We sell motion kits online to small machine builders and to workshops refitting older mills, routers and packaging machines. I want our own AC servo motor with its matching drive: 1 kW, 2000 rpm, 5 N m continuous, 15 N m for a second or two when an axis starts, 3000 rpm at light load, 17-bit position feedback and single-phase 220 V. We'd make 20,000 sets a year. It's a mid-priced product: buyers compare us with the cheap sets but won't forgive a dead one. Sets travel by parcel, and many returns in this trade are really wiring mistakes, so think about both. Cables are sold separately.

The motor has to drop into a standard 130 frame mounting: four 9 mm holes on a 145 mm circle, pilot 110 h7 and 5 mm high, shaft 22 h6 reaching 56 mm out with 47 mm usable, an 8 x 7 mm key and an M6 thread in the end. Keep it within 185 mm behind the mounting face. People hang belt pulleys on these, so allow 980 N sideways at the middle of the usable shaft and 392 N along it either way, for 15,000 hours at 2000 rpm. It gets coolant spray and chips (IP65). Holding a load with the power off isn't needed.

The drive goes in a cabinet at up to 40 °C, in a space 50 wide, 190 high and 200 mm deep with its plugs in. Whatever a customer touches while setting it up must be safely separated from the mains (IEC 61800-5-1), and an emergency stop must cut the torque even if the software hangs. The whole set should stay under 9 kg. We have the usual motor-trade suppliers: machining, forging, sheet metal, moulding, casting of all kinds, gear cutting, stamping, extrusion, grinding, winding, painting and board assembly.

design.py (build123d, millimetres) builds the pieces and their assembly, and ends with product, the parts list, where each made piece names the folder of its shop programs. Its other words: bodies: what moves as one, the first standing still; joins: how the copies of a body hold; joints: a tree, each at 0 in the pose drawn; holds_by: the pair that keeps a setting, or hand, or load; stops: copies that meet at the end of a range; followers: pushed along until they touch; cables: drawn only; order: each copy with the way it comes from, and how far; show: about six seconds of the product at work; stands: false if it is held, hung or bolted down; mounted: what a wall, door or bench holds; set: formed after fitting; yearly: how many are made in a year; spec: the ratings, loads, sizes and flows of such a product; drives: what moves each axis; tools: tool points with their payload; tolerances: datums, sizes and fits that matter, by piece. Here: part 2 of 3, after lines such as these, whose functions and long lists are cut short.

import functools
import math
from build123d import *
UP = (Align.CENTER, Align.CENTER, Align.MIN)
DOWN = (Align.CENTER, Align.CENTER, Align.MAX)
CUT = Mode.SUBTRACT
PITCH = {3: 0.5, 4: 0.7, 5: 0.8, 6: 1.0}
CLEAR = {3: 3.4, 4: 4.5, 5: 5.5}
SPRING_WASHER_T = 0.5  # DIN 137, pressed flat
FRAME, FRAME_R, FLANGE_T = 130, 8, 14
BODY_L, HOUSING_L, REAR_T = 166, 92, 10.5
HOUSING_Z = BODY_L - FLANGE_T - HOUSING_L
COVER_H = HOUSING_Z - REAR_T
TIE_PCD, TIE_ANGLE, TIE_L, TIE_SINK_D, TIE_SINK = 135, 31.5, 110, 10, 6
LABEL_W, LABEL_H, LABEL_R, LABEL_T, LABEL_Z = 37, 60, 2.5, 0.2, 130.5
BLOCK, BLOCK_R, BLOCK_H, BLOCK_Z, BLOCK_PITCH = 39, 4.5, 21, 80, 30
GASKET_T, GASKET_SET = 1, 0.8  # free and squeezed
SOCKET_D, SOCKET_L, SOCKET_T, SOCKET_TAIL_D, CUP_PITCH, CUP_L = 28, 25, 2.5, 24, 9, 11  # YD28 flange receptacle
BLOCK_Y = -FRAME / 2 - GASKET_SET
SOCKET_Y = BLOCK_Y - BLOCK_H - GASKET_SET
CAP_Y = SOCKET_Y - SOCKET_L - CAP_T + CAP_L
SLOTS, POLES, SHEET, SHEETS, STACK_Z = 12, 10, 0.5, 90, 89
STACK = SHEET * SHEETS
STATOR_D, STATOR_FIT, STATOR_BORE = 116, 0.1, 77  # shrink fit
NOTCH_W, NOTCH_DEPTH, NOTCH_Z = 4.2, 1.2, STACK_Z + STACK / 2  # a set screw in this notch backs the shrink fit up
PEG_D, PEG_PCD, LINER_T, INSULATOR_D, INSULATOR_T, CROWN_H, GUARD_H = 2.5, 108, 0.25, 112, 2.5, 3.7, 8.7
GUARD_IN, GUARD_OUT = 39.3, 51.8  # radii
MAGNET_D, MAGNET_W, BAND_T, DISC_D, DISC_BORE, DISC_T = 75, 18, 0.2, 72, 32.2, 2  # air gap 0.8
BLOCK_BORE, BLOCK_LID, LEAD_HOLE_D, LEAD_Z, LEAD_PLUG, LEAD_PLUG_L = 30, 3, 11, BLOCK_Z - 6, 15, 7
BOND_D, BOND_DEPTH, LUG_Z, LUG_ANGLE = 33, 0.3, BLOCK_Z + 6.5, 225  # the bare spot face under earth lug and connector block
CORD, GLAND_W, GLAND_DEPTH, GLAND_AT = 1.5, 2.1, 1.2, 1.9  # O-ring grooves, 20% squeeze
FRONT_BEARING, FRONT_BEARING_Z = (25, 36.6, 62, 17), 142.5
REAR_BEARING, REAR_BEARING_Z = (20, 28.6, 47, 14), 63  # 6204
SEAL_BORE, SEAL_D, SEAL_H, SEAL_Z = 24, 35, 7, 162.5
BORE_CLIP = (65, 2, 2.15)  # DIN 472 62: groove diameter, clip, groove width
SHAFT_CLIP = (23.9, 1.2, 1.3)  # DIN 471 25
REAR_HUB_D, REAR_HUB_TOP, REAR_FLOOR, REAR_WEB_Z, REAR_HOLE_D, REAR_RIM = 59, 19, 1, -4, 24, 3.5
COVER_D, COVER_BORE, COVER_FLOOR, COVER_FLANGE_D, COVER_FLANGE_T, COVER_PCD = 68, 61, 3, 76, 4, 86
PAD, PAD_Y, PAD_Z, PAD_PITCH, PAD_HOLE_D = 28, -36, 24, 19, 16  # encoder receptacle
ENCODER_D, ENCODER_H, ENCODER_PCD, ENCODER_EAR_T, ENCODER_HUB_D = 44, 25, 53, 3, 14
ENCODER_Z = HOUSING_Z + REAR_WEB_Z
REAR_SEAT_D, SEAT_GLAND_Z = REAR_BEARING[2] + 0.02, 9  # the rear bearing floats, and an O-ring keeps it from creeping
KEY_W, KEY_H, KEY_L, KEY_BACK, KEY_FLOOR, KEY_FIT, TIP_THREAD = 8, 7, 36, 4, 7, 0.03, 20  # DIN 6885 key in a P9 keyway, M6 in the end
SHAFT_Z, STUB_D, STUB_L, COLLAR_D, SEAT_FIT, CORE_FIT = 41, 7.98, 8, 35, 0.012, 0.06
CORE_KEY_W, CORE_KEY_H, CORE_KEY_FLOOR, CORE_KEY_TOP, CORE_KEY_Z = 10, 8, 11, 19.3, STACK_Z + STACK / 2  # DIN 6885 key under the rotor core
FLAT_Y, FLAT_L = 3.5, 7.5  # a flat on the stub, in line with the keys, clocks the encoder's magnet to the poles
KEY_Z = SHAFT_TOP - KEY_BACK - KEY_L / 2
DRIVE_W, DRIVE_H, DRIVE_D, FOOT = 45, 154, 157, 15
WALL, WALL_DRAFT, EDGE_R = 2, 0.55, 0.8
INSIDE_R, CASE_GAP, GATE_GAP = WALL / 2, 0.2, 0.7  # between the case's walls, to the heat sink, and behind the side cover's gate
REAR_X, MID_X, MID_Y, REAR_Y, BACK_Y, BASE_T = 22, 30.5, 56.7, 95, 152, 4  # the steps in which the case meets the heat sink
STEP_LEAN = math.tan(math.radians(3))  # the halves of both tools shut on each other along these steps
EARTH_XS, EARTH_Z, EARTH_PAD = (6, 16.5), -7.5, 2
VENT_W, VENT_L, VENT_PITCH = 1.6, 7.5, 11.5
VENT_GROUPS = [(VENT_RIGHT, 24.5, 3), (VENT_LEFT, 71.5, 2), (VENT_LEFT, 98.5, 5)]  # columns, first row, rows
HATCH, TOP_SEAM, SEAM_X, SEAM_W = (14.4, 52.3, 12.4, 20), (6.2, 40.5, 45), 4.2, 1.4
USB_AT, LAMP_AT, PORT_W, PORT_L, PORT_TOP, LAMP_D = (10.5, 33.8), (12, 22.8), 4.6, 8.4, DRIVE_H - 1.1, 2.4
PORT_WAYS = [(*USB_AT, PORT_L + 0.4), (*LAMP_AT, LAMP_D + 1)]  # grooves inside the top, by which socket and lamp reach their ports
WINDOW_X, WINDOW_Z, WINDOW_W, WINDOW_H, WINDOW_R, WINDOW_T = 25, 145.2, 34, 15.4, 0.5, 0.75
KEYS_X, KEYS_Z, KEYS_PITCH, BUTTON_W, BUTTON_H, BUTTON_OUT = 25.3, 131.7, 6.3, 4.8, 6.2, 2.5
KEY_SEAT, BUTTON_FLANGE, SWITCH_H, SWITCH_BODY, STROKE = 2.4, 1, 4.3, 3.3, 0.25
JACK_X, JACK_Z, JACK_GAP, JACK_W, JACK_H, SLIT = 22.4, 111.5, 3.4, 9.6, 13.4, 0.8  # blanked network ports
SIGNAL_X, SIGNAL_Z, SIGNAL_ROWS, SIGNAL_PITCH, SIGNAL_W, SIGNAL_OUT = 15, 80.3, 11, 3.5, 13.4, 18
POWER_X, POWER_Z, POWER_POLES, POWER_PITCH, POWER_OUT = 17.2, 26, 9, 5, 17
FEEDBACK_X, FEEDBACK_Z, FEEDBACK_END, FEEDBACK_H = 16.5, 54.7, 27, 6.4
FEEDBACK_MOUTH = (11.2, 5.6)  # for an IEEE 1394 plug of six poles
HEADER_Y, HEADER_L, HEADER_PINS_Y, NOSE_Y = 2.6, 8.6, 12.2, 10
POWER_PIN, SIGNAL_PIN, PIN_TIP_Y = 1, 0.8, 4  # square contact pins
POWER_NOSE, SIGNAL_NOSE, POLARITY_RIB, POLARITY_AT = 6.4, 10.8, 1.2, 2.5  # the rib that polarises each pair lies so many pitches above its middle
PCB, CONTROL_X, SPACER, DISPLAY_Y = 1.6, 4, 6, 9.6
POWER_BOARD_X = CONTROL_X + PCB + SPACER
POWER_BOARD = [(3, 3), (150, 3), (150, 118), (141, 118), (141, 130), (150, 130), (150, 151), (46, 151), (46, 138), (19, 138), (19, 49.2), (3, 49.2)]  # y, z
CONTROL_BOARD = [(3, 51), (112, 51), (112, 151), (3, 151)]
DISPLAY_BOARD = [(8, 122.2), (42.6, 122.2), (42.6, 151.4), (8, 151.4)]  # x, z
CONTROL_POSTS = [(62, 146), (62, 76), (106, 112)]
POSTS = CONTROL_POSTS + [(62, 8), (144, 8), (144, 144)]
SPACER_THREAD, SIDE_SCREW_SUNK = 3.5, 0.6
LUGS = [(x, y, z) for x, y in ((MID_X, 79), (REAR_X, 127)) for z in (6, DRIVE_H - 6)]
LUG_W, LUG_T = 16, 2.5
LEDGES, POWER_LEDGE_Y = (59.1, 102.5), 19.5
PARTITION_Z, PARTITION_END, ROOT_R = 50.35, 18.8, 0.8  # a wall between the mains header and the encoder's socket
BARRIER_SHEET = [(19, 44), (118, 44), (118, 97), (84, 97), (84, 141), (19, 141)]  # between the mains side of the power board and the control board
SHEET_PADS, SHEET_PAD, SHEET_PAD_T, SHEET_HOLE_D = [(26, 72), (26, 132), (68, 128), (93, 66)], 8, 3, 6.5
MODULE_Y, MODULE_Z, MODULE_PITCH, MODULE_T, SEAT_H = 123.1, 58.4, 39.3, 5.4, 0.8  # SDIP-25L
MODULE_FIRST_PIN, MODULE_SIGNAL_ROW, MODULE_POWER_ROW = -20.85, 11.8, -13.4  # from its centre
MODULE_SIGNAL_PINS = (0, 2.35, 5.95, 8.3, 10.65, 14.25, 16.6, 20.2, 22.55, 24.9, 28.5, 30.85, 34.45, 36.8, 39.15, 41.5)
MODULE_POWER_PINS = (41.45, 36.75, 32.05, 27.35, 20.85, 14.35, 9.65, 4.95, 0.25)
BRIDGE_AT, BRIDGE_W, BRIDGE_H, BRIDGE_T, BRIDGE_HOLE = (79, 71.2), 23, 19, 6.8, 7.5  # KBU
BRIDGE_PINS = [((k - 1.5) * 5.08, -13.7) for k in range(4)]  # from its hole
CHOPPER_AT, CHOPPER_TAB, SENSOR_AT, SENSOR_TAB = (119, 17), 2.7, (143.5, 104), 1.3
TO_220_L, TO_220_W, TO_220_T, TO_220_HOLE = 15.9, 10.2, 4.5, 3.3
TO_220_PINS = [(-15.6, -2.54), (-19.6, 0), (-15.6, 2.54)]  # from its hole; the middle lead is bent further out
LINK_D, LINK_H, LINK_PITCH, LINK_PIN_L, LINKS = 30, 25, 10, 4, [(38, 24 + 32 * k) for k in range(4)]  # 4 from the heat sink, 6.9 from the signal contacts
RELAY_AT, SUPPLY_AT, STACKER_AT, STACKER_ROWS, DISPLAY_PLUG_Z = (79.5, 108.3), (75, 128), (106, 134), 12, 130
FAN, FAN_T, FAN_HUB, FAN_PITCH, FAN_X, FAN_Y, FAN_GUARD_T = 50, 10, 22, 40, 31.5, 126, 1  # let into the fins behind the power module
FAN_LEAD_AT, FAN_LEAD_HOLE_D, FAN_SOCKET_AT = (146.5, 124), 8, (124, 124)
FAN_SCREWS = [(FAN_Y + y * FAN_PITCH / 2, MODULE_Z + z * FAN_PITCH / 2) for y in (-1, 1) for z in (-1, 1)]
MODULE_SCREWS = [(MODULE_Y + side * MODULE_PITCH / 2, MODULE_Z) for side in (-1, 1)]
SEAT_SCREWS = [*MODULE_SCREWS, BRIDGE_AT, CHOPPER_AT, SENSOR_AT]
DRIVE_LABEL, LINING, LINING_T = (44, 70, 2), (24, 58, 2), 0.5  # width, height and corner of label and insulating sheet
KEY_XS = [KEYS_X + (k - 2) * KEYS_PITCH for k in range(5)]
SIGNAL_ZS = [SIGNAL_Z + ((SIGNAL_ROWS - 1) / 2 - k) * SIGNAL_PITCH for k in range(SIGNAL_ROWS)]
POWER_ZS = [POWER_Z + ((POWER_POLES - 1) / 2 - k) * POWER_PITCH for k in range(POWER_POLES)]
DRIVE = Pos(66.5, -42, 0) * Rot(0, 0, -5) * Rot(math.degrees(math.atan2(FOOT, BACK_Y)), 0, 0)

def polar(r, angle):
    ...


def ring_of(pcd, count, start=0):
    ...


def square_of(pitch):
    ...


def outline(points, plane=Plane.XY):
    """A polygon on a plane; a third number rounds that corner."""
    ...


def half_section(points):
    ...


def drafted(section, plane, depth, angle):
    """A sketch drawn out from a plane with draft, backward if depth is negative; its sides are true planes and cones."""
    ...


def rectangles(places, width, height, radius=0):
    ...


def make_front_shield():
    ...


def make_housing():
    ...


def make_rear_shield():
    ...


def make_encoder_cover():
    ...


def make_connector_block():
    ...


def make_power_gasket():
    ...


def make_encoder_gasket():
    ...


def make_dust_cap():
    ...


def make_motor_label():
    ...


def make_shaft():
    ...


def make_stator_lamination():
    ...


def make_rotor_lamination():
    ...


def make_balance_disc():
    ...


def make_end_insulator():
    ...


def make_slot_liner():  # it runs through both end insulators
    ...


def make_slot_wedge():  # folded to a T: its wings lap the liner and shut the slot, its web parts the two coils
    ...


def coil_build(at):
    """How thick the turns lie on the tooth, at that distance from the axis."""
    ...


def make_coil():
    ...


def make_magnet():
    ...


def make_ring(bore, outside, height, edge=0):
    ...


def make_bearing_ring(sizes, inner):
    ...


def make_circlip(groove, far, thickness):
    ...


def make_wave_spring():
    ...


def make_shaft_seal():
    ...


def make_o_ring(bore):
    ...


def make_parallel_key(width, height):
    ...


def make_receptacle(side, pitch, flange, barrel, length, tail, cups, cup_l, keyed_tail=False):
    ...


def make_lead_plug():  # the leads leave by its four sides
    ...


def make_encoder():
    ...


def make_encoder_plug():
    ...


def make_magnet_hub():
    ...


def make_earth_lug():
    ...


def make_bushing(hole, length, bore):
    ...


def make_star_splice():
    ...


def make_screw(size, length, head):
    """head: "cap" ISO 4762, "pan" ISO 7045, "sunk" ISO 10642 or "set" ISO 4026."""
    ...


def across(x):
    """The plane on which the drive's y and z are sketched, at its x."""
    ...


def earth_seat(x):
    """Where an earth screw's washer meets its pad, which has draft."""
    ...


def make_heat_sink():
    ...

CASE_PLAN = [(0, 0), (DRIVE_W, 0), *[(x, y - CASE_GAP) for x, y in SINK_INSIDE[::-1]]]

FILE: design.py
def case_room():
    """The inside of the case, open to the left and to the rear. The front ends at its seam with the side cover."""
    inside = DRIVE_H - 2 * WALL
    ways = [(y, PORT_TOP + 0.3 - WALL, width, 2 * WALL, x + PORT_W / 2 + 0.4) for x, y, width in PORT_WAYS]
    with BuildPart() as room:
        add(drafted(rectangles([(WALL + DRIVE_D / 2, DRIVE_H / 2)], DRIVE_D, inside), across(0), DRIVE_W - WALL, WALL_DRAFT))
        fillet([edge for edge in room.edges() if edge.center().X > WALL and edge.center().Y < BACK_Y], INSIDE_R)
        for y, z, depth, height, reach in ((WALL / 2, DRIVE_H / 2, 3 * WALL, inside, SEAM_X + 0.1), *ways):
            add(drafted(rectangles([(y, z)], depth, height), across(0), reach, WALL_DRAFT))
    return room.part


def make_case():
    floor, room = DRIVE_W - WALL + 0.5, case_room()
    with BuildPart() as case:
        extrude(outline(CASE_PLAN), DRIVE_H, dir=(0, 0, 1))
        front = case.faces().sort_by(Axis.Y)[0].edges()
        fillet([front.sort_by(Axis.Z)[-1], front.sort_by(Axis.X)[-1]], EDGE_R)
        add(room, mode=CUT)
        with Locations((KEY_XS[0] - 3.5, 1, KEYS_Z)):  # land for the keys' flanges
            Box(floor - KEY_XS[0] + 3.5, KEY_SEAT - 1, 9, align=(Align.MIN, Align.MIN, Align.CENTER))
        y0, y1, low, high = DISPLAY_Y - PCB - 0.1, DISPLAY_Y + 0.1, DISPLAY_BOARD[0][1] - 0.1, DISPLAY_BOARD[2][1]
        guides = [[(1, low - 1.7), (y1 + 1.7, low - 1.7), (y1 + 1.7, low + 1.7), (y1, low + 1.7), (y1, low), (y0, low), (y0, low + 1.7), (y0 - 1.7, low + 1.7), (y0 - 1.7, low), (1, low)],
                  [(y1, high - 1.4), (y1 + 1.7, high - 1.4), (y1 + 1.7, DRIVE_H - 1), (y1, DRIVE_H - 1)]]
        for guide in guides:  # the display board slides in between these
            extrude(outline(guide, across(floor)), floor - 11.5, dir=(-1, 0, 0), taper=WALL_DRAFT)
        with BuildSketch(across(floor)):  # ledges under the control board
            with Locations(*[(4.5, z) for z in LEDGES]):
                Rectangle(7, 1.8)
        extrude(amount=CONTROL_X + PCB - floor, taper=WALL_DRAFT)
        with BuildSketch(across(floor)):  # ledge under the power board
            with Locations((POWER_LEDGE_Y, 3.5)):
                Rectangle(1.7, 5)
        extrude(amount=POWER_BOARD_X + PCB - floor, taper=WALL_DRAFT)
        add(drafted(rectangles([((1 + PARTITION_END) / 2, PARTITION_Z)], PARTITION_END - 1, 1.8), across(floor), SEAM_X + 0.1 - floor, WALL_DRAFT))
        fillet([edge for edge in case.edges(Select.NEW) if edge.center().X > 2 * SEAM_X], ROOT_R)
        for x, y, z in LUGS:
            with BuildSketch(across(x)):
                with Locations((y, z + math.copysign(0.7, z - DRIVE_H / 2))):
                    RectangleRounded(LUG_W, 9, 1)
                with Locations((y, z)):
                    Circle(CLEAR[3] / 2, mode=CUT)
            extrude(amount=-LUG_T)
        with BuildSketch(Plane.XZ):  # openings in the front
            with Locations((WINDOW_X, WINDOW_Z)):
                Rectangle(WINDOW_W - 4, WINDOW_H - 6)
            with Locations(*[(x, KEYS_Z) for x in KEY_XS]):
                RectangleRounded(BUTTON_W + 0.4, BUTTON_H + 0.4, 1.2)
            with Locations((SIGNAL_X, SIGNAL_Z)):
                Rectangle(SIGNAL_W - 1.6, SIGNAL_ROWS * SIGNAL_PITCH + 0.8)
            with Locations((FEEDBACK_END / 2, FEEDBACK_Z)):  # open to the seam, so that the socket slides in flush with the front
                RectangleRounded(FEEDBACK_END, FEEDBACK_H, 0.5)
            with Locations((POWER_X, POWER_Z)):
                Rectangle(7.4, POWER_POLES * POWER_PITCH + 1)
        extrude(amount=-KEY_SEAT - 0.1, mode=CUT)
        for side in (-1, 1):  # knock-outs of the network ports, each on three bridges
            body, latch = JACK_X + side * (JACK_GAP + JACK_W) / 2, JACK_X + side * (JACK_GAP / 2 + JACK_W - 0.5)
            with BuildSketch(Plane.XZ):
                for less, mode in ((0, Mode.ADD), (2 * SLIT, CUT)):
                    for x, width, height in ((body, JACK_W, JACK_H), (latch, 5, 8)):
                        with Locations((x, JACK_Z)):
                            Rectangle(width - less, height - less, mode=mode)
                with Locations((JACK_X + side * JACK_GAP / 2, JACK_Z), *[(latch + side * 2.5, JACK_Z + z) for z in (-2, 2)]):
                    Rectangle(3 * SLIT, 1.2, mode=CUT)
            extrude(amount=-KEY_SEAT - 0.1, mode=CUT)
        with BuildSketch(Plane.XZ):
            with Locations((WINDOW_X, WINDOW_Z)):
                Rectangle(WINDOW_W + 0.3, WINDOW_H + 0.3)
        extrude(amount=-WINDOW_T, mode=CUT)
        with Locations((SEAM_X, 0, 0)):  # the seam lies in a groove down the front
            Box(SEAM_W, 0.6, 3 * DRIVE_H, mode=CUT)
        with Locations((*TOP_SEAM[:2], DRIVE_H)):  # a fine line beside hatch and ports
            Box(0.4, TOP_SEAM[2], 0.2, mode=CUT)
        for level, depth in ((DRIVE_H, -2.5), (0, 2.5)):  # vents
            with BuildSketch(Plane.XY.offset(level)):
                with Locations(*[(x, first + k * VENT_PITCH) for columns, first, rows in VENT_GROUPS for x in columns for k in range(rows)]):
                    Rectangle(VENT_W, VENT_L)
            extrude(amount=depth, mode=CUT)
        x, y, width, length = HATCH
        with BuildSketch(Plane.XY.offset(DRIVE_H)):
            with Locations((x - (width - VENT_W) / 2, y), (x + (width - VENT_W) / 2, y)):
                Rectangle(VENT_W, length)
            with Locations(USB_AT, LAMP_AT):
                Rectangle(PORT_W, PORT_L)
        extrude(amount=-2.5, mode=CUT)
        with Locations((x, y - (length - 1) / 2, DRIVE_H), (x, y + (length - 1) / 2, DRIVE_H)):
            Box(width, 1, 1.6, mode=CUT)
    return case.part


def make_side_cover():
    y1, z0, z1 = BACK_Y + (REAR_X - WALL) * STEP_LEAN - GATE_GAP, WALL + 0.2, DRIVE_H - WALL - 0.2
    with BuildPart() as cover:
        with BuildSketch():
            with Locations((0, z0)):
                Rectangle(y1, z1 - z0, align=Align.MIN)
            for _, y, width in PORT_WAYS:  # tabs shut the grooves in the case's top
                with Locations((y, PORT_TOP + 0.1)):
                    Rectangle(width - 0.4, WALL, align=(Align.CENTER, Align.MAX))
        extrude(amount=WALL)
        with Locations((0, z0, WALL)):  # its lip is the left edge of the front
            Box(WALL - 0.2, z1 - z0, SEAM_X - 0.1 - WALL, align=Align.MIN)
        with Locations((0, 0, SEAM_X)):
            Box(0.6, 3 * DRIVE_H, SEAM_W, mode=CUT)
        for y, z in POSTS:  # each screw draws a boss onto a board or a spacer
            with Locations((y, z, WALL)):
                Cone(3.9, 3.7, CONTROL_X - WALL + (0 if (y, z) in CONTROL_POSTS else PCB), align=UP)
        for y, z, top in [*[(6, z, CONTROL_X) for z in LEDGES], (POWER_LEDGE_Y, 4.6, POWER_BOARD_X)]:  # ribs opposite the case's ledges
            with BuildSketch(Plane.XY.offset(WALL)):
                with Locations((y, z)):
                    Rectangle(5, 1.4)
            extrude(amount=top - WALL, taper=1)
        with Locations(*POSTS):
            Cylinder(CLEAR[3] / 2, CONTROL_X + PCB, align=UP, mode=CUT)
            Cylinder(6.7 / 2, SIDE_SCREW_SUNK, align=UP, mode=CUT)
            with Locations((0, 0, SIDE_SCREW_SUNK)):
                Cone(6.7 / 2, CLEAR[3] / 2, (6.7 - CLEAR[3]) / 2, align=UP, mode=CUT)
    return cover.part


def make_button():
    with BuildPart() as button:
        for z, less in ((BUTTON_FLANGE, 0), (BUTTON_FLANGE + KEY_SEAT + BUTTON_OUT, 0.2)):
            with BuildSketch(Plane.XY.offset(z)):
                RectangleRounded(BUTTON_W - less, BUTTON_H - less, 1 - less / 2)
        loft()
        fillet(button.edges().group_by(Axis.Z)[-1], 0.6)
        Box(KEYS_PITCH - 0.4, BUTTON_H + 1.6, BUTTON_FLANGE, align=UP)
        for y in (-1.3, 1.3):  # cored on both sides of the rib that meets the switch
            for z, less in ((0, 0), (KEY_SEAT + BUTTON_OUT - 0.3, 0.2)):
                with BuildSketch(Plane.XY.offset(z)):
                    with Locations((0, y)):
                        Rectangle(BUTTON_W - 2.2 - less, 1.4 - less)
            loft(mode=CUT)
    return button.part


def make_window():
    with BuildPart() as window:
        with BuildSketch():
            RectangleRounded(WINDOW_W, WINDOW_H, WINDOW_R)
        extrude(amount=WINDOW_T)
    return window.part


def make_drive_label():
    with BuildPart() as label:
        with BuildSketch():
            RectangleRounded(*DRIVE_LABEL)
        extrude(amount=LABEL_T)
    return label.part


def make_insulating_sheet():
    with BuildPart() as sheet:
        with BuildSketch():
            RectangleRounded(*LINING)
        extrude(amount=LINING_T)
    return sheet.part


def make_barrier_sheet():
    with BuildPart() as sheet:
        extrude(outline([(y, z, 2) for y, z in BARRIER_SHEET]), LINING_T, dir=(0, 0, 1))
        with Locations(CONTROL_POSTS[1]):
            Cylinder(SHEET_HOLE_D / 2, LINING_T, align=UP, mode=CUT)
    return sheet.part


def board_plate(corners, holes=()):
    with BuildPart() as board:
        extrude(outline([(u, v, 1) for u, v in corners]), PCB, dir=(0, 0, 1))
        for u, v, d in holes:
            with Locations((u, v)):
                Cylinder(d / 2, PCB, align=UP, mode=CUT)
    return board.part


POWER_BOARD_HOLES = [(y, z, 3.2) for y, z in POSTS] + [(y, z, 7.5) for y, z in SEAT_SCREWS]
CONTROL_BOARD_HOLES = [(y, z, 3.2) for y, z in CONTROL_POSTS]


def make_power_board():
    leads = [(y + side * LINK_PITCH / 2, z, 2) for y, z in LINKS for side in (-1, 1)] + [(HEADER_PINS_Y, z, 1.5) for z in POWER_ZS]
    leads += [(MODULE_Y + MODULE_FIRST_PIN + at, MODULE_Z + MODULE_POWER_ROW, 1.5) for at in MODULE_POWER_PINS]
    leads += [(BRIDGE_AT[0] + y, BRIDGE_AT[1] + z, 1.5) for y, z in BRIDGE_PINS]
    return board_plate(POWER_BOARD, POWER_BOARD_HOLES + leads)


def make_control_board():
    leads = [(HEADER_PINS_Y + k * SIGNAL_PITCH, z, 1.3) for k in (0, 1) for z in SIGNAL_ZS]
    return board_plate(CONTROL_BOARD, CONTROL_BOARD_HOLES + leads)


def make_display_board():
    return board_plate(DISPLAY_BOARD)


# ================================================================ drive: bought parts, each standing on its board at z = 0
# Their leads pass through the board, and are clipped to 1.5; only the plugs' contacts and the capacitors' pins are drawn beyond its face
def make_power_module():
    top = REAR_X - SEAT_H - POWER_BOARD_X - PCB
    with BuildPart() as module:
        with Locations((0, 0, top)):
            Box(44.4, 22, MODULE_T, align=DOWN)
        for pins, row, width in ((MODULE_SIGNAL_PINS, MODULE_SIGNAL_ROW, 0.6), (MODULE_POWER_PINS, MODULE_POWER_ROW, 1)):
            with Locations(*[(MODULE_FIRST_PIN + at, row) for at in pins]):
                Box(width, 0.6, top - 2.4, align=UP)
                with Locations((0, -math.copysign(1.4, row), top - 2.4)):
                    Box(width, 3.4, 0.6, align=DOWN)
        with Locations(*ring_of(MODULE_PITCH, 2)):
            Cylinder(1.6, top, align=UP, mode=CUT)
    return module.part


def make_bridge():
    top, half, foot = MID_X - SEAT_H - POWER_BOARD_X - PCB, BRIDGE_W / 2, BRIDGE_HOLE - BRIDGE_H
    body = outline([(-half, foot), (half, foot), (half, BRIDGE_HOLE - 3), (half - 3, BRIDGE_HOLE), (3 - half, BRIDGE_HOLE), (-half, BRIDGE_HOLE - 3)], Plane.XY.offset(top))
    with BuildPart() as bridge:
        extrude(body, BRIDGE_T, dir=(0, 0, -1))
        with Locations(*BRIDGE_PINS):
            Cylinder(0.65, top - 4.5, align=UP)
            with Locations(Location((0, -0.65, top - 4.5), (-90, 0, 0))):
                Cylinder(0.7, 4, align=UP)
        Cylinder(1.8, top, align=UP, mode=CUT)
    return bridge.part


def make_to_220(tab):  # it lies on the heat sink with its tab toward +x
    top, foot = REAR_X - SEAT_H - POWER_BOARD_X - PCB, TO_220_HOLE - TO_220_L
    with BuildPart() as device:
        with Locations((foot, 0, top)):
            Box(TO_220_L, TO_220_W, tab, align=(Align.MIN, Align.CENTER, Align.MAX))
            Box(8.9, TO_220_W, TO_220_T, align=(Align.MIN, Align.CENTER, Align.MAX))
        for x, y in TO_220_PINS:
            with Locations((x, y, top - 2.5)):
                Box(0.6, 0.9, top - 2.5, align=DOWN)
                Box(foot - x, 0.9, 0.6, align=(Align.MIN, Align.CENTER, Align.MAX))
        Cylinder(1.6, top, align=UP, mode=CUT)
    return device.part


def make_link_capacitor():
    with BuildPart() as capacitor:
        Cylinder(LINK_D / 2, LINK_H, align=UP)
        fillet(capacitor.edges().group_by(Axis.Z)[-1], 1)
        with Locations((0, 0, 3)):
            Torus(LINK_D / 2 + 0.4, 1, mode=CUT)
        with Locations(*ring_of(LINK_PITCH, 2)):
            Box(0.8, 1.5, LINK_PIN_L, align=DOWN)
    return capacitor.part


def make_sheet_pad():
    with BuildPart() as pad:
        Box(SHEET_PAD, SHEET_PAD, SHEET_PAD_T, align=UP)
    return pad.part


def make_block(width, length, height):  # a potted or cased part
    with BuildPart() as block:
        Box(width, length, height, align=UP)
        chamfer(block.edges().group_by(Axis.Z)[-1], 0.3)
    return block.part


def make_header(height, length, centre, mouth_w, mouth_l, pin=0, rows=1, poles=1, pitch=0):  # side entry, toward -x
    with BuildPart() as header:
        Box(HEADER_L if pin else 12, length, height, align=(Align.MIN, Align.CENTER, Align.MIN))
        with Locations((0, 0, centre)):
            Box(NOSE_Y - HEADER_Y, mouth_l, mouth_w, align=(Align.MIN, Align.CENTER, Align.CENTER), mode=CUT)
        if pin:
            with Locations(Location((0, 0, centre), (0, 90, 0))), GridLocations(pitch, pitch, rows, poles):
                Box(pin, pin, HEADER_L, align=UP, mode=CUT)
            with Locations((0, POLARITY_AT * pitch, centre + mouth_w / 2)):
                Box(NOSE_Y - HEADER_Y, POLARITY_RIB, POLARITY_RIB, align=(Align.MIN, Align.CENTER, Align.MAX))
    return header.part


def make_usb_socket():  # mini-B, on a foot; its mouth is at y = 0
    centre = USB_AT[0] - CONTROL_X - PCB
    with BuildPart() as socket:
        with Locations((0, -5.5, 0)):
            Box(7.7, 7, centre, align=UP)
        with Locations(Location((0, 0, centre), (-90, 0, 0))):
            Box(7.7, 3.9, 9, align=DOWN)
            Box(6.9, 3.1, 6, align=DOWN, mode=CUT)
            with Locations((0, -0.4, -1)):  # tongue
                Box(5, 1, 5, align=DOWN)
    return socket.part


def make_status_lamp():  # its holder shuts the port from below; its tip is at y = 0
    centre = LAMP_AT[0] - CONTROL_X - PCB
    with BuildPart() as lamp:
        with Locations((0, -1.3, 0)):
            Box(PORT_L + 0.6, 7.5, centre + PORT_W / 2 + 0.4, align=(Align.CENTER, Align.MAX, Align.MIN))
        with Locations((0, -LAMP_D / 2, centre)):
            Sphere(LAMP_D / 2)
    return lamp.part


def make_fan_frame():
    with BuildPart() as frame:
        with BuildSketch():
            RectangleRounded(FAN, FAN, 3)
            Circle(FAN / 2 - 1, mode=CUT)
            with Locations(*square_of(FAN_PITCH)):
                Circle(CLEAR[3] / 2, mode=CUT)
        extrude(amount=FAN_T)
        with BuildSketch():  # struts and motor
            Circle(FAN_HUB / 2)
            Rectangle(FAN - 1, 2)
            Rectangle(2, FAN - 1)
        extrude(amount=1.4)
        Cylinder(3, 7, align=UP)
    return frame.part


def make_fan_impeller():
    with BuildPart() as impeller:
        with Locations((0, 0, FAN_T / 2 + 0.5)):
            Cylinder(FAN_HUB / 2, FAN_T - 2)
            with PolarLocations(16.7, 7):
                Box(13, 0.8, 9, rotation=(50, 0, 0))
        Cylinder(3.04, 7.1, align=UP, mode=CUT)
    return impeller.part


def make_fan_guard():
    with BuildPart() as guard:
        with BuildSketch():
            for r in (23, 16, 9):
                Circle(r)
                Circle(r - 1.2, mode=CUT)
            for angle in (45, -45):
                Rectangle(FAN_PITCH * math.sqrt(2), 1.6, rotation=angle)
            with Locations(*square_of(FAN_PITCH)):
                Circle(3.5)
                Circle(CLEAR[3] / 2, mode=CUT)
        extrude(amount=FAN_GUARD_T)
    return guard.part


def make_fan_plug():  # it goes in toward -x
    with BuildPart() as plug:
        with Locations((1.2, 0, 0.7)):
            Box(7, 4.7, 3.4, align=(Align.MIN, Align.CENTER, Align.MIN))
            Box(7, 1.6, 4.1, align=(Align.MIN, Align.CENTER, Align.MIN))  # key
    return plug.part


def make_fan_socket():
    with BuildPart() as socket:
        with Locations((-1.4, 0, 0)):
            Box(7.6, 5.9, 4.8, align=(Align.MIN, Align.CENTER, Align.MIN))
        add(make_fan_plug(), mode=CUT)
    return socket.part


def make_contact_pin(pin, y, height):  # passes through the board at y, and reaches into the plug
    half, tip, tail = pin / 2, PIN_TIP_Y - y, -PCB - 1
    with BuildPart() as contact:
        extrude(half_section([(half, tail), (half, height + half, pin + 0.2), (tip, height + half), (tip, height - half), (-half, height - half, 0.2), (-half, tail)]), half, both=True)
    return contact.part


def make_strip_socket(width, length, height):
    with BuildPart() as socket:
        Box(width, length, height, align=UP)
        with Locations((0, 0, height)):
            Box(width - 1.8, length - 1.8, 3, align=DOWN, mode=CUT)
    return socket.part


def make_strip_header(width, length, height):
    with BuildPart() as header:
        Box(width, length, height, align=UP)
        Box(width - 1.8, length - 1.8, height + 3, align=UP)
    return header.part


def make_spacer():
    with BuildPart() as spacer:
        with BuildSketch():
            RegularPolygon(5 / 2, 6, major_radius=False)
        extrude(amount=SPACER)
        Cylinder(3 / 2, 6, align=DOWN)
        with Locations((0, 0, SPACER)):
            Cylinder(3 / 2, SPACER_THREAD, align=DOWN, mode=CUT)
    return spacer.part


def make_switch_body():
    with BuildPart() as body:
        Box(4.5, 4.5, SWITCH_BODY, align=UP)
        with Locations((0, 0, 1.5 - STROKE)):
            Box(2.5, 2.5, SWITCH_BODY, align=UP, mode=CUT)
    return body.part


def make_switch_plunger():
    with BuildPart() as plunger:
        with Locations((0, 0, 1.5)):
            Box(2.4, 2.4, SWITCH_H - 1.5, align=UP)
    return plunger.part


RELEASE_X, RELEASE_W = 5.2, 2.6


def make_signal_plug():  # z points out of the drive's front
    length = SIGNAL_ROWS * SIGNAL_PITCH
    with BuildPart() as plug:
        with Locations((0, 0, 0.5)):
            Box(SIGNAL_W, length, SIGNAL_OUT - 0.5, align=UP)
            Box(SIGNAL_NOSE, length, NOSE_Y + 0.5, align=DOWN)
        with Locations((SIGNAL_NOSE / 2, POLARITY_AT * SIGNAL_PITCH, 0)):  # groove for the header's rib
            Box(2 * POLARITY_RIB + 0.2, POLARITY_RIB + 0.2, NOSE_Y, align=DOWN, mode=CUT)
        with Locations((0, 0, SIGNAL_OUT)):
            with GridLocations(SIGNAL_PITCH, SIGNAL_PITCH, 2, SIGNAL_ROWS):
                Box(2.7, 2.6, 8, align=DOWN, mode=CUT)
            with GridLocations(2 * RELEASE_X, SIGNAL_PITCH, 2, SIGNAL_ROWS):
                Box(RELEASE_W, SIGNAL_PITCH - 0.3, 3, align=DOWN, mode=CUT)
        with Locations((0, 0, -NOSE_Y)), GridLocations(SIGNAL_PITCH, SIGNAL_PITCH, 2, SIGNAL_ROWS):
            Box(SIGNAL_PIN, SIGNAL_PIN, NOSE_Y - PIN_TIP_Y + 1, align=UP, mode=CUT)
    return plug.part


def make_spring_release():
    with BuildPart() as release:
        Box(RELEASE_W, SIGNAL_PITCH - 0.3, 4, align=UP)
        with Locations((0, 0, 4)):
            Box(0.7, 1.8, 0.6, align=DOWN, mode=CUT)
    return release.part


LEVER_X, LEVER_T = 2.5, 3


def make_power_plug():  # z points out of the drive's front
    length, nose = POWER_POLES * POWER_PITCH, POWER_NOSE / 2
    with BuildPart() as plug:
        extrude(half_section([(-nose, -NOSE_Y), (nose, -NOSE_Y), (nose, 1), (5.2, 6), (5.2, POWER_OUT), (-8, POWER_OUT), (-8, 6), (-nose, 1)]), length / 2, both=True)
        with Locations((nose, POLARITY_AT * POWER_PITCH, 0)):  # groove for the header's rib
            Box(2 * POLARITY_RIB + 0.2, POLARITY_RIB + 0.2, NOSE_Y, align=DOWN, mode=CUT)
        with Locations((0, 0, POWER_OUT)), GridLocations(0, POWER_PITCH, 1, POWER_POLES):
            with Locations((-3, 0)):
                Cylinder(1.6, 9, align=DOWN, mode=CUT)
                Cone(1.6, 2.1, 1, align=DOWN, mode=CUT)
            with Locations((LEVER_X, 0)):
                Box(3, LEVER_T, 5, align=DOWN, mode=CUT)
        with Locations((0, 0, -NOSE_Y)), GridLocations(0, POWER_PITCH, 1, POWER_POLES):
            Box(POWER_PIN, POWER_PIN, NOSE_Y - PIN_TIP_Y + 1, align=UP, mode=CUT)
        for y in (-4, 16):  # grips
            extrude(outline([(-8, 7), (-10.5, 12), (-10.5, 14), (-8, 14)], Plane.XZ.offset(-y)), 2, both=True)
    return plug.part


def make_plug_lever():
    with BuildPart() as lever:
        extrude(half_section([(-1.5, -5), (1.5, -5), (1.5, 2), (4, 2), (12, -12, 1), (15, -10.5, 1), (5.5, 5.5, 3), (-1.5, 5.5, 3)]), LEVER_T / 2, both=True)
    return lever.part


# ================================================================ places
def facing_front(y, z, x=0):
    return Location((x, y, z), (90, 0, 0))


def on_side(x, y=0, z=0):
    """In the drive, with z toward its right."""
    return DRIVE * across(x).location * Pos(y, z)


def from_left(x, y, z):
    return on_side(x, y, z) * Rot(180, 0, 0)


def on_front(y, x=0, z=0):
    return DRIVE * Location((x, y, z), (90, 0, 0))


def in_drive(x, y, z):
    return list((DRIVE * Pos(x, y, z)).position)


def drive_way(x, y, z):
    return list((DRIVE * Pos(x, y, z)).position - DRIVE.position)


POWER_TOP, CONTROL_TOP, DISPLAY_TOP = POWER_BOARD_X + PCB, CONTROL_X + PCB, DISPLAY_Y - PCB
MODULE_FACE, CHOPPER_FACE, SENSOR_FACE = (REAR_X - SEAT_H - thickness for thickness in (MODULE_T, CHOPPER_TAB, SENSOR_TAB))
BRIDGE_FACE = MID_X - SEAT_H - BRIDGE_T
STACKER_SIZE = (5, STACKER_ROWS * 2.54)
KEY_TRAVEL = DISPLAY_TOP - SWITCH_H - KEY_SEAT - BUTTON_FLANGE + STROKE  # 0.3 of free play, then the switch's stroke
GLAND_MID = GLAND_AT + GLAND_W / 2
EARTH_AT = facing_front(BOND_DEPTH - FRAME / 2, LUG_Z) * Rot(0, 0, LUG_ANGLE)
TAIL_Y = SOCKET_Y + CUP_L - 5
GUARD_Z = STACK_Z - INSULATOR_T - GUARD_H
STAR_ANGLE = 120

if __name__ == "__main__":
    stator_lamination, rotor_lamination, balance_disc, end_insulator = make_stator_lamination(), make_rotor_lamination(), make_balance_disc(), make_end_insulator()
    slot_liner, slot_wedge, coil, magnet, power_gasket, button = make_slot_liner(), make_slot_wedge(), make_coil(), make_magnet(), make_power_gasket(), make_button()
    shield_o_ring, link_capacitor, spacer, spring_release = make_o_ring(114), make_link_capacitor(), make_spacer(), make_spring_release()
    switch_body, switch_plunger, washer_3, washer_4 = make_switch_body(), make_switch_plunger(), make_ring(3.2, 7, 0.5), make_ring(4.3, 9, 0.8)
    tie_screw, cover_screw, block_screw, set_screw = make_screw(5, TIE_L, "cap"), make_screw(4, 12, "cap"), make_screw(3, 30, "pan"), make_screw(3, 3, "set")
    screw_6, screw_8, screw_10, side_screw, earth_screw = make_screw(3, 6, "pan"), make_screw(3, 8, "pan"), make_screw(3, 10, "pan"), make_screw(3, 8, "sunk"), make_screw(4, 8, "pan")
    spring_washer_3, spring_washer_4 = make_ring(3.2, 7, SPRING_WASHER_T), make_ring(4.3, 9, SPRING_WASHER_T)
    fan_screw, sheet_pad = make_screw(3, 16, "pan"), make_sheet_pad()
    power_header = make_header(8.2, POWER_POLES * POWER_PITCH + 1.6, POWER_X - POWER_TOP, POWER_NOSE, POWER_POLES * POWER_PITCH, POWER_PIN, 1, POWER_POLES, POWER_PITCH)
    signal_header = make_header(15.8, SIGNAL_ROWS * SIGNAL_PITCH + 1.6, SIGNAL_X - CONTROL_TOP, SIGNAL_NOSE, SIGNAL_ROWS * SIGNAL_PITCH, SIGNAL_PIN, 2, SIGNAL_ROWS, SIGNAL_PITCH)
    power_contact = make_contact_pin(POWER_PIN, HEADER_PINS_Y, POWER_X - POWER_TOP)
    short_contact, long_contact = (make_contact_pin(SIGNAL_PIN, HEADER_PINS_Y + k * SIGNAL_PITCH, SIGNAL_X - CONTROL_TOP + (k - 0.5) * SIGNAL_PITCH) for k in (0, 1))
    assembly = Compound(children=[
        Pos(0, 0, HOUSING_Z) * make_housing(),  # Housing-1

        Pos(0, 0, BODY_L) * make_front_shield(),  # Front shield-1
        Pos(0, 0, HOUSING_Z) * make_rear_shield(),  # Rear shield-1
        Pos(0, 0, 0) * make_encoder_cover(),  # Encoder cover-1
        *[Pos(x, y, BODY_L - TIE_SINK) * tie_screw for x, y in ring_of(TIE_PCD, 4, TIE_ANGLE)],  # Tie screw
        *[Location((x, y, COVER_H - COVER_FLANGE_T), (180, 0, 0)) * cover_screw for x, y in ring_of(COVER_PCD, 4, 45)],  # Cover screw
        *[Pos(0, 0, z) * shield_o_ring for z in (HOUSING_Z + GLAND_MID, BODY_L - FLANGE_T - GLAND_MID)],  # Shield O-ring
        Pos(0, 0, COVER_H + GLAND_MID) * make_o_ring(65),  # Cover O-ring-1
        Pos(0, 0, HOUSING_Z + SEAT_GLAND_Z + GLAND_W / 2) * make_o_ring(REAR_BEARING[2]),  # Seat O-ring-1
        facing_front(-FRAME / 2, LABEL_Z) * make_motor_label(),  # Motor label-1
        facing_front(NOTCH_DEPTH - STATOR_D / 2 - 8, NOTCH_Z) * make_screw(4, 8, "set"),  # Stator screw-1
        facing_front(BOND_DEPTH - FRAME / 2, LEAD_Z) * make_bushing(LEAD_HOLE_D, 9, 8),  # Lead bushing-1
        *[facing_front(y + (GASKET_T + GASKET_SET) / 2, BLOCK_Z) * power_gasket for y in (BLOCK_Y, SOCKET_Y)],  # Power gasket
        facing_front(BLOCK_Y, BLOCK_Z) * make_connector_block(),  # Connector block-1
        facing_front(SOCKET_Y, BLOCK_Z) * make_receptacle(BLOCK, BLOCK_PITCH, SOCKET_T, SOCKET_D, SOCKET_L, SOCKET_TAIL_D, CUP_PITCH, CUP_L, True),  # Power receptacle-1
        facing_front(TAIL_Y, BLOCK_Z) * make_lead_plug(),  # Lead plug-1
        *[facing_front(SOCKET_Y - SOCKET_T, BLOCK_Z + z, x) * washer_3 for x, z in square_of(BLOCK_PITCH)],  # Block washer
        *[facing_front(SOCKET_Y - SOCKET_T - 0.5, BLOCK_Z + z, x) * block_screw for x, z in square_of(BLOCK_PITCH)],  # Block screw
        facing_front(CAP_Y, BLOCK_Z) * make_dust_cap(),  # Dust cap-1
        facing_front(PAD_Y + (GASKET_T - GASKET_SET) / 2, PAD_Z) * make_encoder_gasket(),  # Encoder gasket-1
        facing_front(PAD_Y - GASKET_SET, PAD_Z) * make_receptacle(PAD - 2, PAD_PITCH, 2, 18, 16, PAD_HOLE_D - 0.4, 5, 11),  # Encoder receptacle-1
        *[facing_front(PAD_Y - GASKET_SET - 2, PAD_Z + z, x) * screw_6 for x, z in square_of(PAD_PITCH)],  # Receptacle screw
        *[Pos(0, 0, STACK_Z + k * SHEET) * stator_lamination for k in range(SHEETS)],  # Stator lamination
        Location((0, 0, STACK_Z), (180, 0, 0)) * end_insulator,  # End insulator-1
        Pos(0, 0, STACK_Z + STACK) * end_insulator,  # End insulator-2
        *[Location((0, 0, STACK_Z - INSULATOR_T), (k + 0.5) * 360 / SLOTS) * slot_liner for k in range(SLOTS)],  # Slot liner
        *[Location((0, 0, STACK_Z + STACK / 2), k * 360 / SLOTS) * coil for k in range(SLOTS)],  # Coil
        *[Location((0, 0, STACK_Z - INSULATOR_T), (k + 0.5) * 360 / SLOTS) * slot_wedge for k in range(SLOTS)],  # Slot wedge
        Location((*polar(GUARD_OUT, STAR_ANGLE), GUARD_Z), STAR_ANGLE) * make_star_splice(),  # Star splice-1
        EARTH_AT * make_earth_lug(),  # Earth lug-1
        EARTH_AT * Pos(0, 0, 0.8) * spring_washer_4,  # Lug spring washer-1
        EARTH_AT * Pos(0, 0, 0.8 + SPRING_WASHER_T) * earth_screw,  # Lug screw-1
        Pos(0, 0, FRONT_BEARING_Z) * make_bearing_ring(FRONT_BEARING, False),  # Front bearing outer-1
        Pos(0, 0, FRONT_BEARING_Z) * make_bearing_ring(FRONT_BEARING, True),  # Front bearing inner-1
        Pos(0, 0, REAR_BEARING_Z) * make_bearing_ring(REAR_BEARING, False),  # Rear bearing outer-1
        Pos(0, 0, REAR_BEARING_Z) * make_bearing_ring(REAR_BEARING, True),  # Rear bearing inner-1
        Pos(0, 0, FRONT_BEARING_Z - BORE_CLIP[1]) * make_circlip(BORE_CLIP[0], 55, BORE_CLIP[1]),  # Bore circlip-1
        Pos(0, 0, FRONT_BEARING_Z + FRONT_BEARING[3]) * make_circlip(SHAFT_CLIP[0], 29.9, SHAFT_CLIP[1]),  # Shaft circlip-1
        Pos(0, 0, HOUSING_Z + REAR_FLOOR) * make_wave_spring(),  # Wave spring-1
        Pos(0, 0, SEAL_Z) * make_shaft_seal(),  # Shaft seal-1
        Pos(0, 0, SHAFT_Z) * make_shaft(),  # Shaft-1
        Location((0, KEY_FLOOR, KEY_Z), (-90, 0, 0)) * make_parallel_key(KEY_W, KEY_H),  # Shaft key-1
        Location((0, CORE_KEY_FLOOR, CORE_KEY_Z), (-90, 0, 0)) * make_parallel_key(CORE_KEY_W, CORE_KEY_H),  # Core key-1
        *[Pos(0, 0, z) * balance_disc for z in (STACK_Z - DISC_T, STACK_Z + STACK)],  # Balance disc
        *[Pos(0, 0, STACK_Z + k * SHEET) * rotor_lamination for k in range(SHEETS)],  # Rotor lamination
        *[Location((0, 0, STACK_Z), k * 360 / POLES) * magnet for k in range(POLES)],  # Magnet
        Pos(0, 0, STACK_Z) * make_ring(MAGNET_D, MAGNET_D + 2 * BAND_T, STACK),  # Rotor band-1
        Pos(0, 0, SHAFT_Z) * make_magnet_hub(),  # Magnet hub-1
        *[Location((0, 0, SHAFT_Z + 3.5), turn) * Pos(0, 0, tip + 3) * set_screw for turn, tip in (((0, 90, 0), STUB_D / 2), ((-90, 0, 0), FLAT_Y))],  # Hub screw
        Pos(0, 0, ENCODER_Z) * make_encoder(),  # Encoder-1
        Pos(0, 10, ENCODER_Z - ENCODER_H) * make_encoder_plug(),  # Encoder plug-1
        *[Location((x, y, ENCODER_Z - ENCODER_EAR_T), (180, 0, 0)) * screw_8 for x, y in ring_of(ENCODER_PCD, 2)],  # Encoder screw
        DRIVE * make_heat_sink(),  # Heat sink-1
        on_side(FAN_X, FAN_Y, MODULE_Z) * make_fan_frame(),  # Fan frame-1
        on_side(FAN_X, FAN_Y, MODULE_Z) * make_fan_impeller(),  # Fan impeller-1
        on_side(FAN_X + FAN_T, FAN_Y, MODULE_Z) * make_fan_guard(),  # Fan guard-1
        *[on_side(FAN_X + FAN_T + FAN_GUARD_T, y, z) * fan_screw for y, z in FAN_SCREWS],  # Fan screw
        on_side(REAR_X + BASE_T, *FAN_LEAD_AT) * make_bushing(FAN_LEAD_HOLE_D, BASE_T + 1, 2.4),  # Fan bushing-1
        DRIVE * make_case(),  # Case-1
        *[from_left(x - LUG_T, y, z) * screw_6 for x, y, z in LUGS],  # Case screw
        on_side(0) * make_side_cover(),  # Side cover-1
        *[from_left(SIDE_SCREW_SUNK, y, z) * side_screw for y, z in POSTS],  # Side screw
        on_side(-LABEL_T, 32, 110) * make_drive_label(),  # Drive label-1
        on_front(WINDOW_T, WINDOW_X, WINDOW_Z) * make_window(),  # Window-1
        on_front(KEY_SEAT + BUTTON_FLANGE, KEY_XS[0], KEYS_Z) * button,  # Mode key-1
        *[on_front(KEY_SEAT + BUTTON_FLANGE, x, KEYS_Z) * button for x in KEY_XS[1:4]],  # Arrow key
        on_front(KEY_SEAT + BUTTON_FLANGE, KEY_XS[4], KEYS_Z) * button,  # Set key-1
        on_front(DISPLAY_Y) * make_display_board(),  # Display board-1
        on_front(DISPLAY_TOP, WINDOW_X, WINDOW_Z - 0.4) * make_block(31, 10, 5.5),  # Digits-1
        *[on_front(DISPLAY_TOP, x, KEYS_Z) * switch_body for x in KEY_XS],  # Switch
        *[on_front(DISPLAY_TOP, x, KEYS_Z) * switch_plunger for x in KEY_XS],  # Switch plunger
        from_left(CONTROL_TOP + 7.5, DISPLAY_Y + 1.3, DISPLAY_PLUG_Z) * make_strip_header(2.6, 10.2, 2.5),  # Display header-1
        on_side(CONTROL_TOP, DISPLAY_Y + 1.3, DISPLAY_PLUG_Z) * make_strip_socket(2.6, 10.2, 5),  # Display socket-1
        on_side(MID_X - LINING_T, 81, 112) * make_insulating_sheet(),  # Insulating sheet-1
        on_side(POWER_BOARD_X) * make_power_board(),  # Power board-1
        on_side(POWER_TOP, MODULE_Y, MODULE_Z) * make_power_module(),  # Power module-1
        *[from_left(MODULE_FACE - SPRING_WASHER_T, y, z) * screw_10 for y, z in MODULE_SCREWS],  # Module screw
        on_side(POWER_TOP, *BRIDGE_AT) * make_bridge(),  # Bridge rectifier-1
        from_left(BRIDGE_FACE - SPRING_WASHER_T, *BRIDGE_AT) * make_screw(3, 12, "pan"),  # Bridge screw-1
        on_side(POWER_TOP, *CHOPPER_AT) * make_to_220(CHOPPER_TAB),  # Brake chopper-1
        from_left(CHOPPER_FACE - SPRING_WASHER_T, *CHOPPER_AT) * screw_8,  # Chopper screw-1
        on_side(POWER_TOP, *SENSOR_AT) * make_to_220(SENSOR_TAB),  # Sink sensor-1
        from_left(SENSOR_FACE - SPRING_WASHER_T, *SENSOR_AT) * screw_6,  # Sensor screw-1
        *[from_left(x, y, z) * spring_washer_3 for x, (y, z) in zip((MODULE_FACE, MODULE_FACE, BRIDGE_FACE, CHOPPER_FACE, SENSOR_FACE), SEAT_SCREWS)],  # Spring washer
        *[on_side(POWER_TOP, y, z) * link_capacitor for y, z in LINKS],  # Link capacitor
        on_side(POWER_TOP, *RELAY_AT) * make_block(29, 12.7, 15.7),  # Relay-1
        on_side(POWER_TOP, *SUPPLY_AT) * make_block(38, 25.4, 15.3),  # Supply module-1
        on_side(POWER_TOP, HEADER_Y, POWER_Z) * power_header,  # Power header-1
        *[on_side(POWER_TOP, HEADER_PINS_Y, z) * power_contact for z in POWER_ZS],  # Power contact
        from_left(POWER_BOARD_X, *STACKER_AT) * make_strip_header(*STACKER_SIZE, 1.5),  # Stacking header-1
        from_left(POWER_BOARD_X, *FAN_SOCKET_AT) * make_fan_socket(),  # Fan socket-1
        from_left(POWER_BOARD_X, *FAN_SOCKET_AT) * make_fan_plug(),  # Fan plug-1
        *[from_left(POWER_BOARD_X, y, z) * sheet_pad for y, z in SHEET_PADS],  # Sheet pad
        on_side(POWER_BOARD_X - SHEET_PAD_T - LINING_T) * make_barrier_sheet(),  # Barrier sheet-1
        *[from_left(POWER_BOARD_X, y, z) * spacer for y, z in POSTS],  # Spacer
        on_side(CONTROL_X) * make_control_board(),  # Control board-1
        on_side(CONTROL_TOP, *STACKER_AT) * make_strip_socket(*STACKER_SIZE, SPACER - 1.5),  # Stacking socket-1
        on_side(CONTROL_TOP, HEADER_Y, SIGNAL_Z) * signal_header,  # Signal header-1
        *[on_side(CONTROL_TOP, HEADER_PINS_Y, z) * short_contact for z in SIGNAL_ZS],  # Short contact
        *[on_side(CONTROL_TOP, HEADER_PINS_Y + SIGNAL_PITCH, z) * long_contact for z in SIGNAL_ZS],  # Long contact
        on_side(CONTROL_TOP, 0, FEEDBACK_Z) * make_header(17.5, FEEDBACK_H - 0.2, FEEDBACK_X - CONTROL_TOP, *FEEDBACK_MOUTH),  # Feedback socket-1
        on_side(CONTROL_TOP, USB_AT[1], PORT_TOP) * make_usb_socket(),  # USB socket-1
        on_side(CONTROL_TOP, LAMP_AT[1], PORT_TOP) * make_status_lamp(),  # Status lamp-1
        on_front(0, SIGNAL_X, SIGNAL_Z) * make_signal_plug(),  # Signal plug-1
        *[on_front(3 - SIGNAL_OUT, SIGNAL_X + side * RELEASE_X, z) * spring_release for side in (-1, 1) for z in SIGNAL_ZS],  # Spring release
        on_front(0, POWER_X, POWER_Z) * make_power_plug(),  # Power plug-1
        on_front(-POWER_OUT, POWER_X + LEVER_X, POWER_ZS[2]) * make_plug_lever(),  # Plug lever-1
        *[on_front(earth_seat(x), x, EARTH_Z) * washer_4 for x in EARTH_XS],  # Earth washer
        *[on_front(earth_seat(x) - 0.8, x, EARTH_Z) * spring_washer_4 for x in EARTH_XS],  # Earth spring washer
        *[on_front(earth_seat(x) - 0.8 - SPRING_WASHER_T, x, EARTH_Z) * earth_screw for x in EARTH_XS],  # Earth screw
    ])


def copies(name, count, first=1):
    return [f"{name}-{k}" for k in range(first, count + 1)]


def made(folder, material, finish, **more):
    return {"folder": folder, "material": material, "finish": finish, **more}


def bought(name, material, finish, grams, **more):
    return {"bought": name, "material": material, "finish": finish, "grams": grams, **more}


def thread(size, start, end, male=False):
    return {"male": male, "d": size, "pitch": PITCH[size], "from": start, "to": end}


def put(names, way=None, travel=0, **more):
    return {"put": [names] if isinstance(names, str) else names, **({"from": way, "travel": travel} if way else {}), **more}


def wire(d, finish, *points):
    """A lead through points of the frame; it heads from each point's neighbour to the next."""
    heading = lambda k: list((Vector(points[min(k + 1, len(points) - 1)]) - Vector(points[max(k - 1, 0)])).normalized())
    return {"d": d, "finish": finish, "through": [["frame", list(p), heading(k)] for k, p in enumerate(points)]}


def coil_end(k, side):
    """Where the wire leaves coil k, at the rear."""
    return (*polar(46, k * 360 / SLOTS + side * 4), STACK_Z - CROWN_H - coil_build(46) - 0.9)


def through_bushing(x, z):
    return [(x, y, LEAD_Z + z) for y in (-66.5, -61.5, -56.5)]


def service_loop(pole, r, end):
    """From a side of the lead plug round the inside of the connector block, clockwise to the angle end."""
    start, y = 90 * pole - 10, TAIL_Y + LEAD_PLUG_L / 2
    steps, (cs, sn) = round((start - end) / 30), polar(1, 90 * pole)
    out = [(u * cs - v * sn, u * sn + v * cs, y) for u, v in ((LEAD_PLUG / 2, CUP_PITCH / 2), (r - 2, CUP_PITCH / 2 - 2))]
    turn = [(*polar(r, start + (end - start) * k / steps), y + 5 * k / steps) for k in range(steps + 1)]
    return [(x, depth, BLOCK_Z + z) for x, z, depth in out + turn]


def round_axis(r, z, start, end):
    steps = max(round(abs(end - start) / 20), 1)
    return [(*polar(r, start + (end - start) * k / steps), z) for k in range(steps + 1)]


ABOVE, BELOW, FRONT, BEHIND = [0, 0, 1], [0, 0, -1], [0, -1, 0], [0, 1, 0]
LEFT, RIGHT, AHEAD, ASTERN = drive_way(-1, 0, 0), drive_way(1, 0, 0), drive_way(0, -1, 0), drive_way(0, 1, 0)
STATOR_SHEETS, ROTOR_SHEETS = copies("Stator lamination", SHEETS), copies("Rotor lamination", SHEETS)
KEYS = dict(zip(("mode", "up", "down", "shift", "set"), ("Mode key-1", *copies("Arrow key", 3), "Set key-1")))
POWER_PARTS = ["Power module-1", "Bridge rectifier-1", "Brake chopper-1", "Sink sensor-1", *copies("Link capacitor", len(LINKS)), "Relay-1", "Supply module-1"]
CONTROL_PARTS = ["Stacking socket-1", "Feedback socket-1", "Display socket-1", "USB socket-1", "Status lamp-1"]
PADS = copies("Sheet pad", len(SHEET_PADS))
POWER_CONTACTS, SHORT_CONTACTS, LONG_CONTACTS = copies("Power contact", POWER_POLES), copies("Short contact", SIGNAL_ROWS), copies("Long contact", SIGNAL_ROWS)
RELEASES = copies("Spring release", 2 * SIGNAL_ROWS)
STAR = (*polar(GUARD_OUT, STAR_ANGLE), GUARD_Z - 2)
LUG_END = tuple((EARTH_AT * Pos(11, 0, 1.8)).position)
FAN_LEAD = [(x, FAN_LEAD_AT[0] + y, FAN_LEAD_AT[1] + z) for x, y, z in (
    (9.2, -14.3, 0), (9.2, -8, 0), (11.3, -2.3, 0), (17, 0, 0), (22, 0, 0), (27.5, 0, 0), (33.8, 0, -2.6), (36.5, 0, -9), (36.5, 0, -25))]
FAN_LEAD += [(FAN_X + FAN_T / 2, FAN_LEAD_AT[0], MODULE_Z + FAN / 2)]
SWITCH = "tactile switch 4.5 x 4.5 x 4.3, 1.6 N, 12 V 50 mA"
POWER_HEADER = "polarised pin header, side entry, 9 poles, 5 pitch, 320 V 16 A"
SIGNAL_HEADER = "polarised pin header, side entry, 2 x 11 poles, 3.5 pitch, 160 V 8 A"
SIGNAL_PLUG = "polarised push-in spring plug 2 x 11 poles, 3.5 pitch, 160 V 8 A"
FAN_NAME = "ball-bearing fan 50 x 50 x 10, 24 V 1 W, 20 m3/h"
ENCODER = "magnetic encoder 17 bit, 5 V 0.5 W, RS-485"  # it stores its zero at the final test
FRONT_BEARING_NAME = "deep groove ball bearing 6305, 25 x 62 x 17, C 23.4 kN"

product = {
    "name": "AC servo motor 1 kW 2000 rpm, 130 frame, with its drive",
    "yearly": 20000,
    "pieces": {
        "Housing": made("housing", "aluminium 6063-T6", "black paint"),
        "Front shield": made("front_shield", "aluminium A380", "black paint"),
        "Rear shield": made("rear_shield", "aluminium A380", "black paint"),
        "Encoder cover": made("encoder_cover", "aluminium A380", "black paint"),
        "Connector block": made("connector_block", "aluminium A380", "black paint"),
        "Shaft": made("shaft", "steel C45", "steel"),
        "Stator lamination": made("stator_lamination", "electrical steel M400-50A", "steel"),
        "Rotor lamination": made("rotor_lamination", "electrical steel M400-50A", "steel"),
        "Balance disc": made("balance_disc", "stainless steel 304", "stainless steel"),
        "End insulator": made("end_insulator", "PBT-GF30 V0", "#e6e0cc plastic"),
        "Power gasket": made("power_gasket", "rubber NBR", "black rubber"),
        "Encoder gasket": made("encoder_gasket", "rubber NBR", "black rubber"),
        "Dust cap": made("dust_cap", "TPE", "#2c2c2c plastic"),
        "Motor label": made("motor_label", "PET", "#c4c6cc plastic"),
        "Heat sink": made("heat_sink", "aluminium A380", "aluminium"),
        "Case": made("case", "PC-ABS V0", "#6aa8a0 plastic"),
        "Side cover": made("side_cover", "PC-ABS V0", "#6aa8a0 plastic"),
        "Mode key": made("key", "ABS V0", "#c8463c plastic"),
        "Arrow key": made("key", "ABS V0", "black plastic"),
        "Set key": made("key", "ABS V0", "#1496dc plastic"),
        "Window": made("window", "PC", "#14141e plastic"),
        "Drive label": made("drive_label", "PET", "#c4c6cc plastic"),
        "Insulating sheet": made("insulating_sheet", "PC V0", "black plastic"),
        "Barrier sheet": made("barrier_sheet", "PC V0", "black plastic"),
        "Power board": made("power_board", "FR4", "green"),
        "Control board": made("control_board", "FR4", "green"),
        "Display board": made("display_board", "FR4", "green"),
        # The motor's screws go in with thread locker, all but the lug screw.
        "Tie screw": {"bought": f"ISO4762 M5x{TIE_L}", "finish": "zinc steel"},
        "Cover screw": {"bought": "ISO4762 M4x12"},
        "Block screw": {"bought": "ISO7045 M3x30"},
        "Block washer": {"bought": "ISO7089 M3"},
        "Receptacle screw": {"bought": "ISO7045 M3x6"},
        "Encoder screw": {"bought": "ISO7045 M3x8"},
        "Lug screw": {"bought": "ISO7045 M4x8"},
        "Lug spring washer": {"bought": "DIN137 M4"},
        "Stator screw": {"bought": "ISO4026 M4x8"},  # set in thread sealant
        "Hub screw": {"bought": "ISO4026 M3x3"},
        "Case screw": {"bought": "ISO7045 M3x6"},
        "Side screw": {"bought": "ISO10642 M3x8"},
        "Module screw": {"bought": "ISO7045 M3x10"},
        "Bridge screw": {"bought": "ISO7045 M3x12"},
        "Chopper screw": {"bought": "ISO7045 M3x8"},
        "Sensor screw": {"bought": "ISO7045 M3x6"},
        "Fan screw": {"bought": "ISO7045 M3x16"},
        "Spring washer": {"bought": "DIN137 M3"},
        "Earth screw": {"bought": "ISO7045 M4x8"},
        "Earth spring washer": {"bought": "DIN137 M4"},
        "Earth washer": {"bought": "ISO7089 M4"},
        "Shield O-ring": {"bought": "ORING 114x1.5"},
        "Cover O-ring": {"bought": "ORING 65x1.5"},
        "Seat O-ring": {"bought": "ORING 47x1.5"},
        "Front bearing outer": bought(FRONT_BEARING_NAME, "bearing steel 100Cr6", "steel", 165),
        "Front bearing inner": bought(FRONT_BEARING_NAME, "bearing steel 100Cr6", "steel", 65),
        "Rear bearing outer": {"bought": "BEARING 6204", "grams": 78},
        "Rear bearing inner": {"bought": "BEARING 6204", "grams": 28},
        "Bore circlip": bought("circlip DIN 472 62 x 2", "spring steel", "blackened steel", 11, flexible=True),
        "Shaft circlip": bought("circlip DIN 471 25 x 1.2", "spring steel", "blackened steel", 2, flexible=True),
        "Wave spring": bought("wave spring washer 46.4 x 39.4 x 0.5, 3.5 high free, 100 N at 2", "spring steel", "blackened steel", 2, flexible=True),
        "Shaft seal": bought("radial shaft seal 24 x 35 x 7", "rubber NBR", "black rubber", 6),
        "Shaft key": bought("parallel key DIN 6885 8 x 7 x 36", "steel C45", "steel", 15),
        "Core key": bought("parallel key DIN 6885 10 x 8 x 36", "steel C45", "steel", 21),
        "Magnet": bought("NdFeB N38SH magnet segment 45 x 18 x 4, nickel plated", "steel", "nickel", 22),
        "Rotor band": bought("aramid roving in epoxy, wound 0.2 thick", "aramid cord", "#d8b03c plastic", 3, flexible=True),
        "Slot liner": bought("aramid slot liner 0.25, class F", "aramid paper", "white plastic", 0.5),
        "Slot wedge": bought("aramid slot wedge and phase separator 0.25, class F", "aramid paper", "white plastic", 0.4),
        "Coil": bought("enamelled copper wire 0.9, class F, 45 turns", "copper", "copper", 40),
        "Star splice": bought("insulated crimp splice 2.5 mm2, 20 A", "copper", "white plastic", 1),
        "Lead bushing": bought("cable bushing for an 11 hole, bore 8", "PA6", "black plastic", 0.6),
        "Lead plug": bought("keyed crimp plug, 4 poles, 9 pitch, 500 V 25 A", "PA6", "white plastic", 4),
        "Earth lug": bought("ring terminal M4, 1.5 mm2", "copper", "tin", 1),
        "Power receptacle": bought("YD28 flange receptacle with a bare back and a keyed tail, 4 poles, 500 V 25 A", "zinc", "black paint", 55),
        "Encoder receptacle": bought("18 mm flange receptacle, 4 poles, 125 V 5 A", "zinc", "black paint", 18),
        "Encoder": bought(ENCODER, "PBT-GF30", "dark grey plastic", 32),
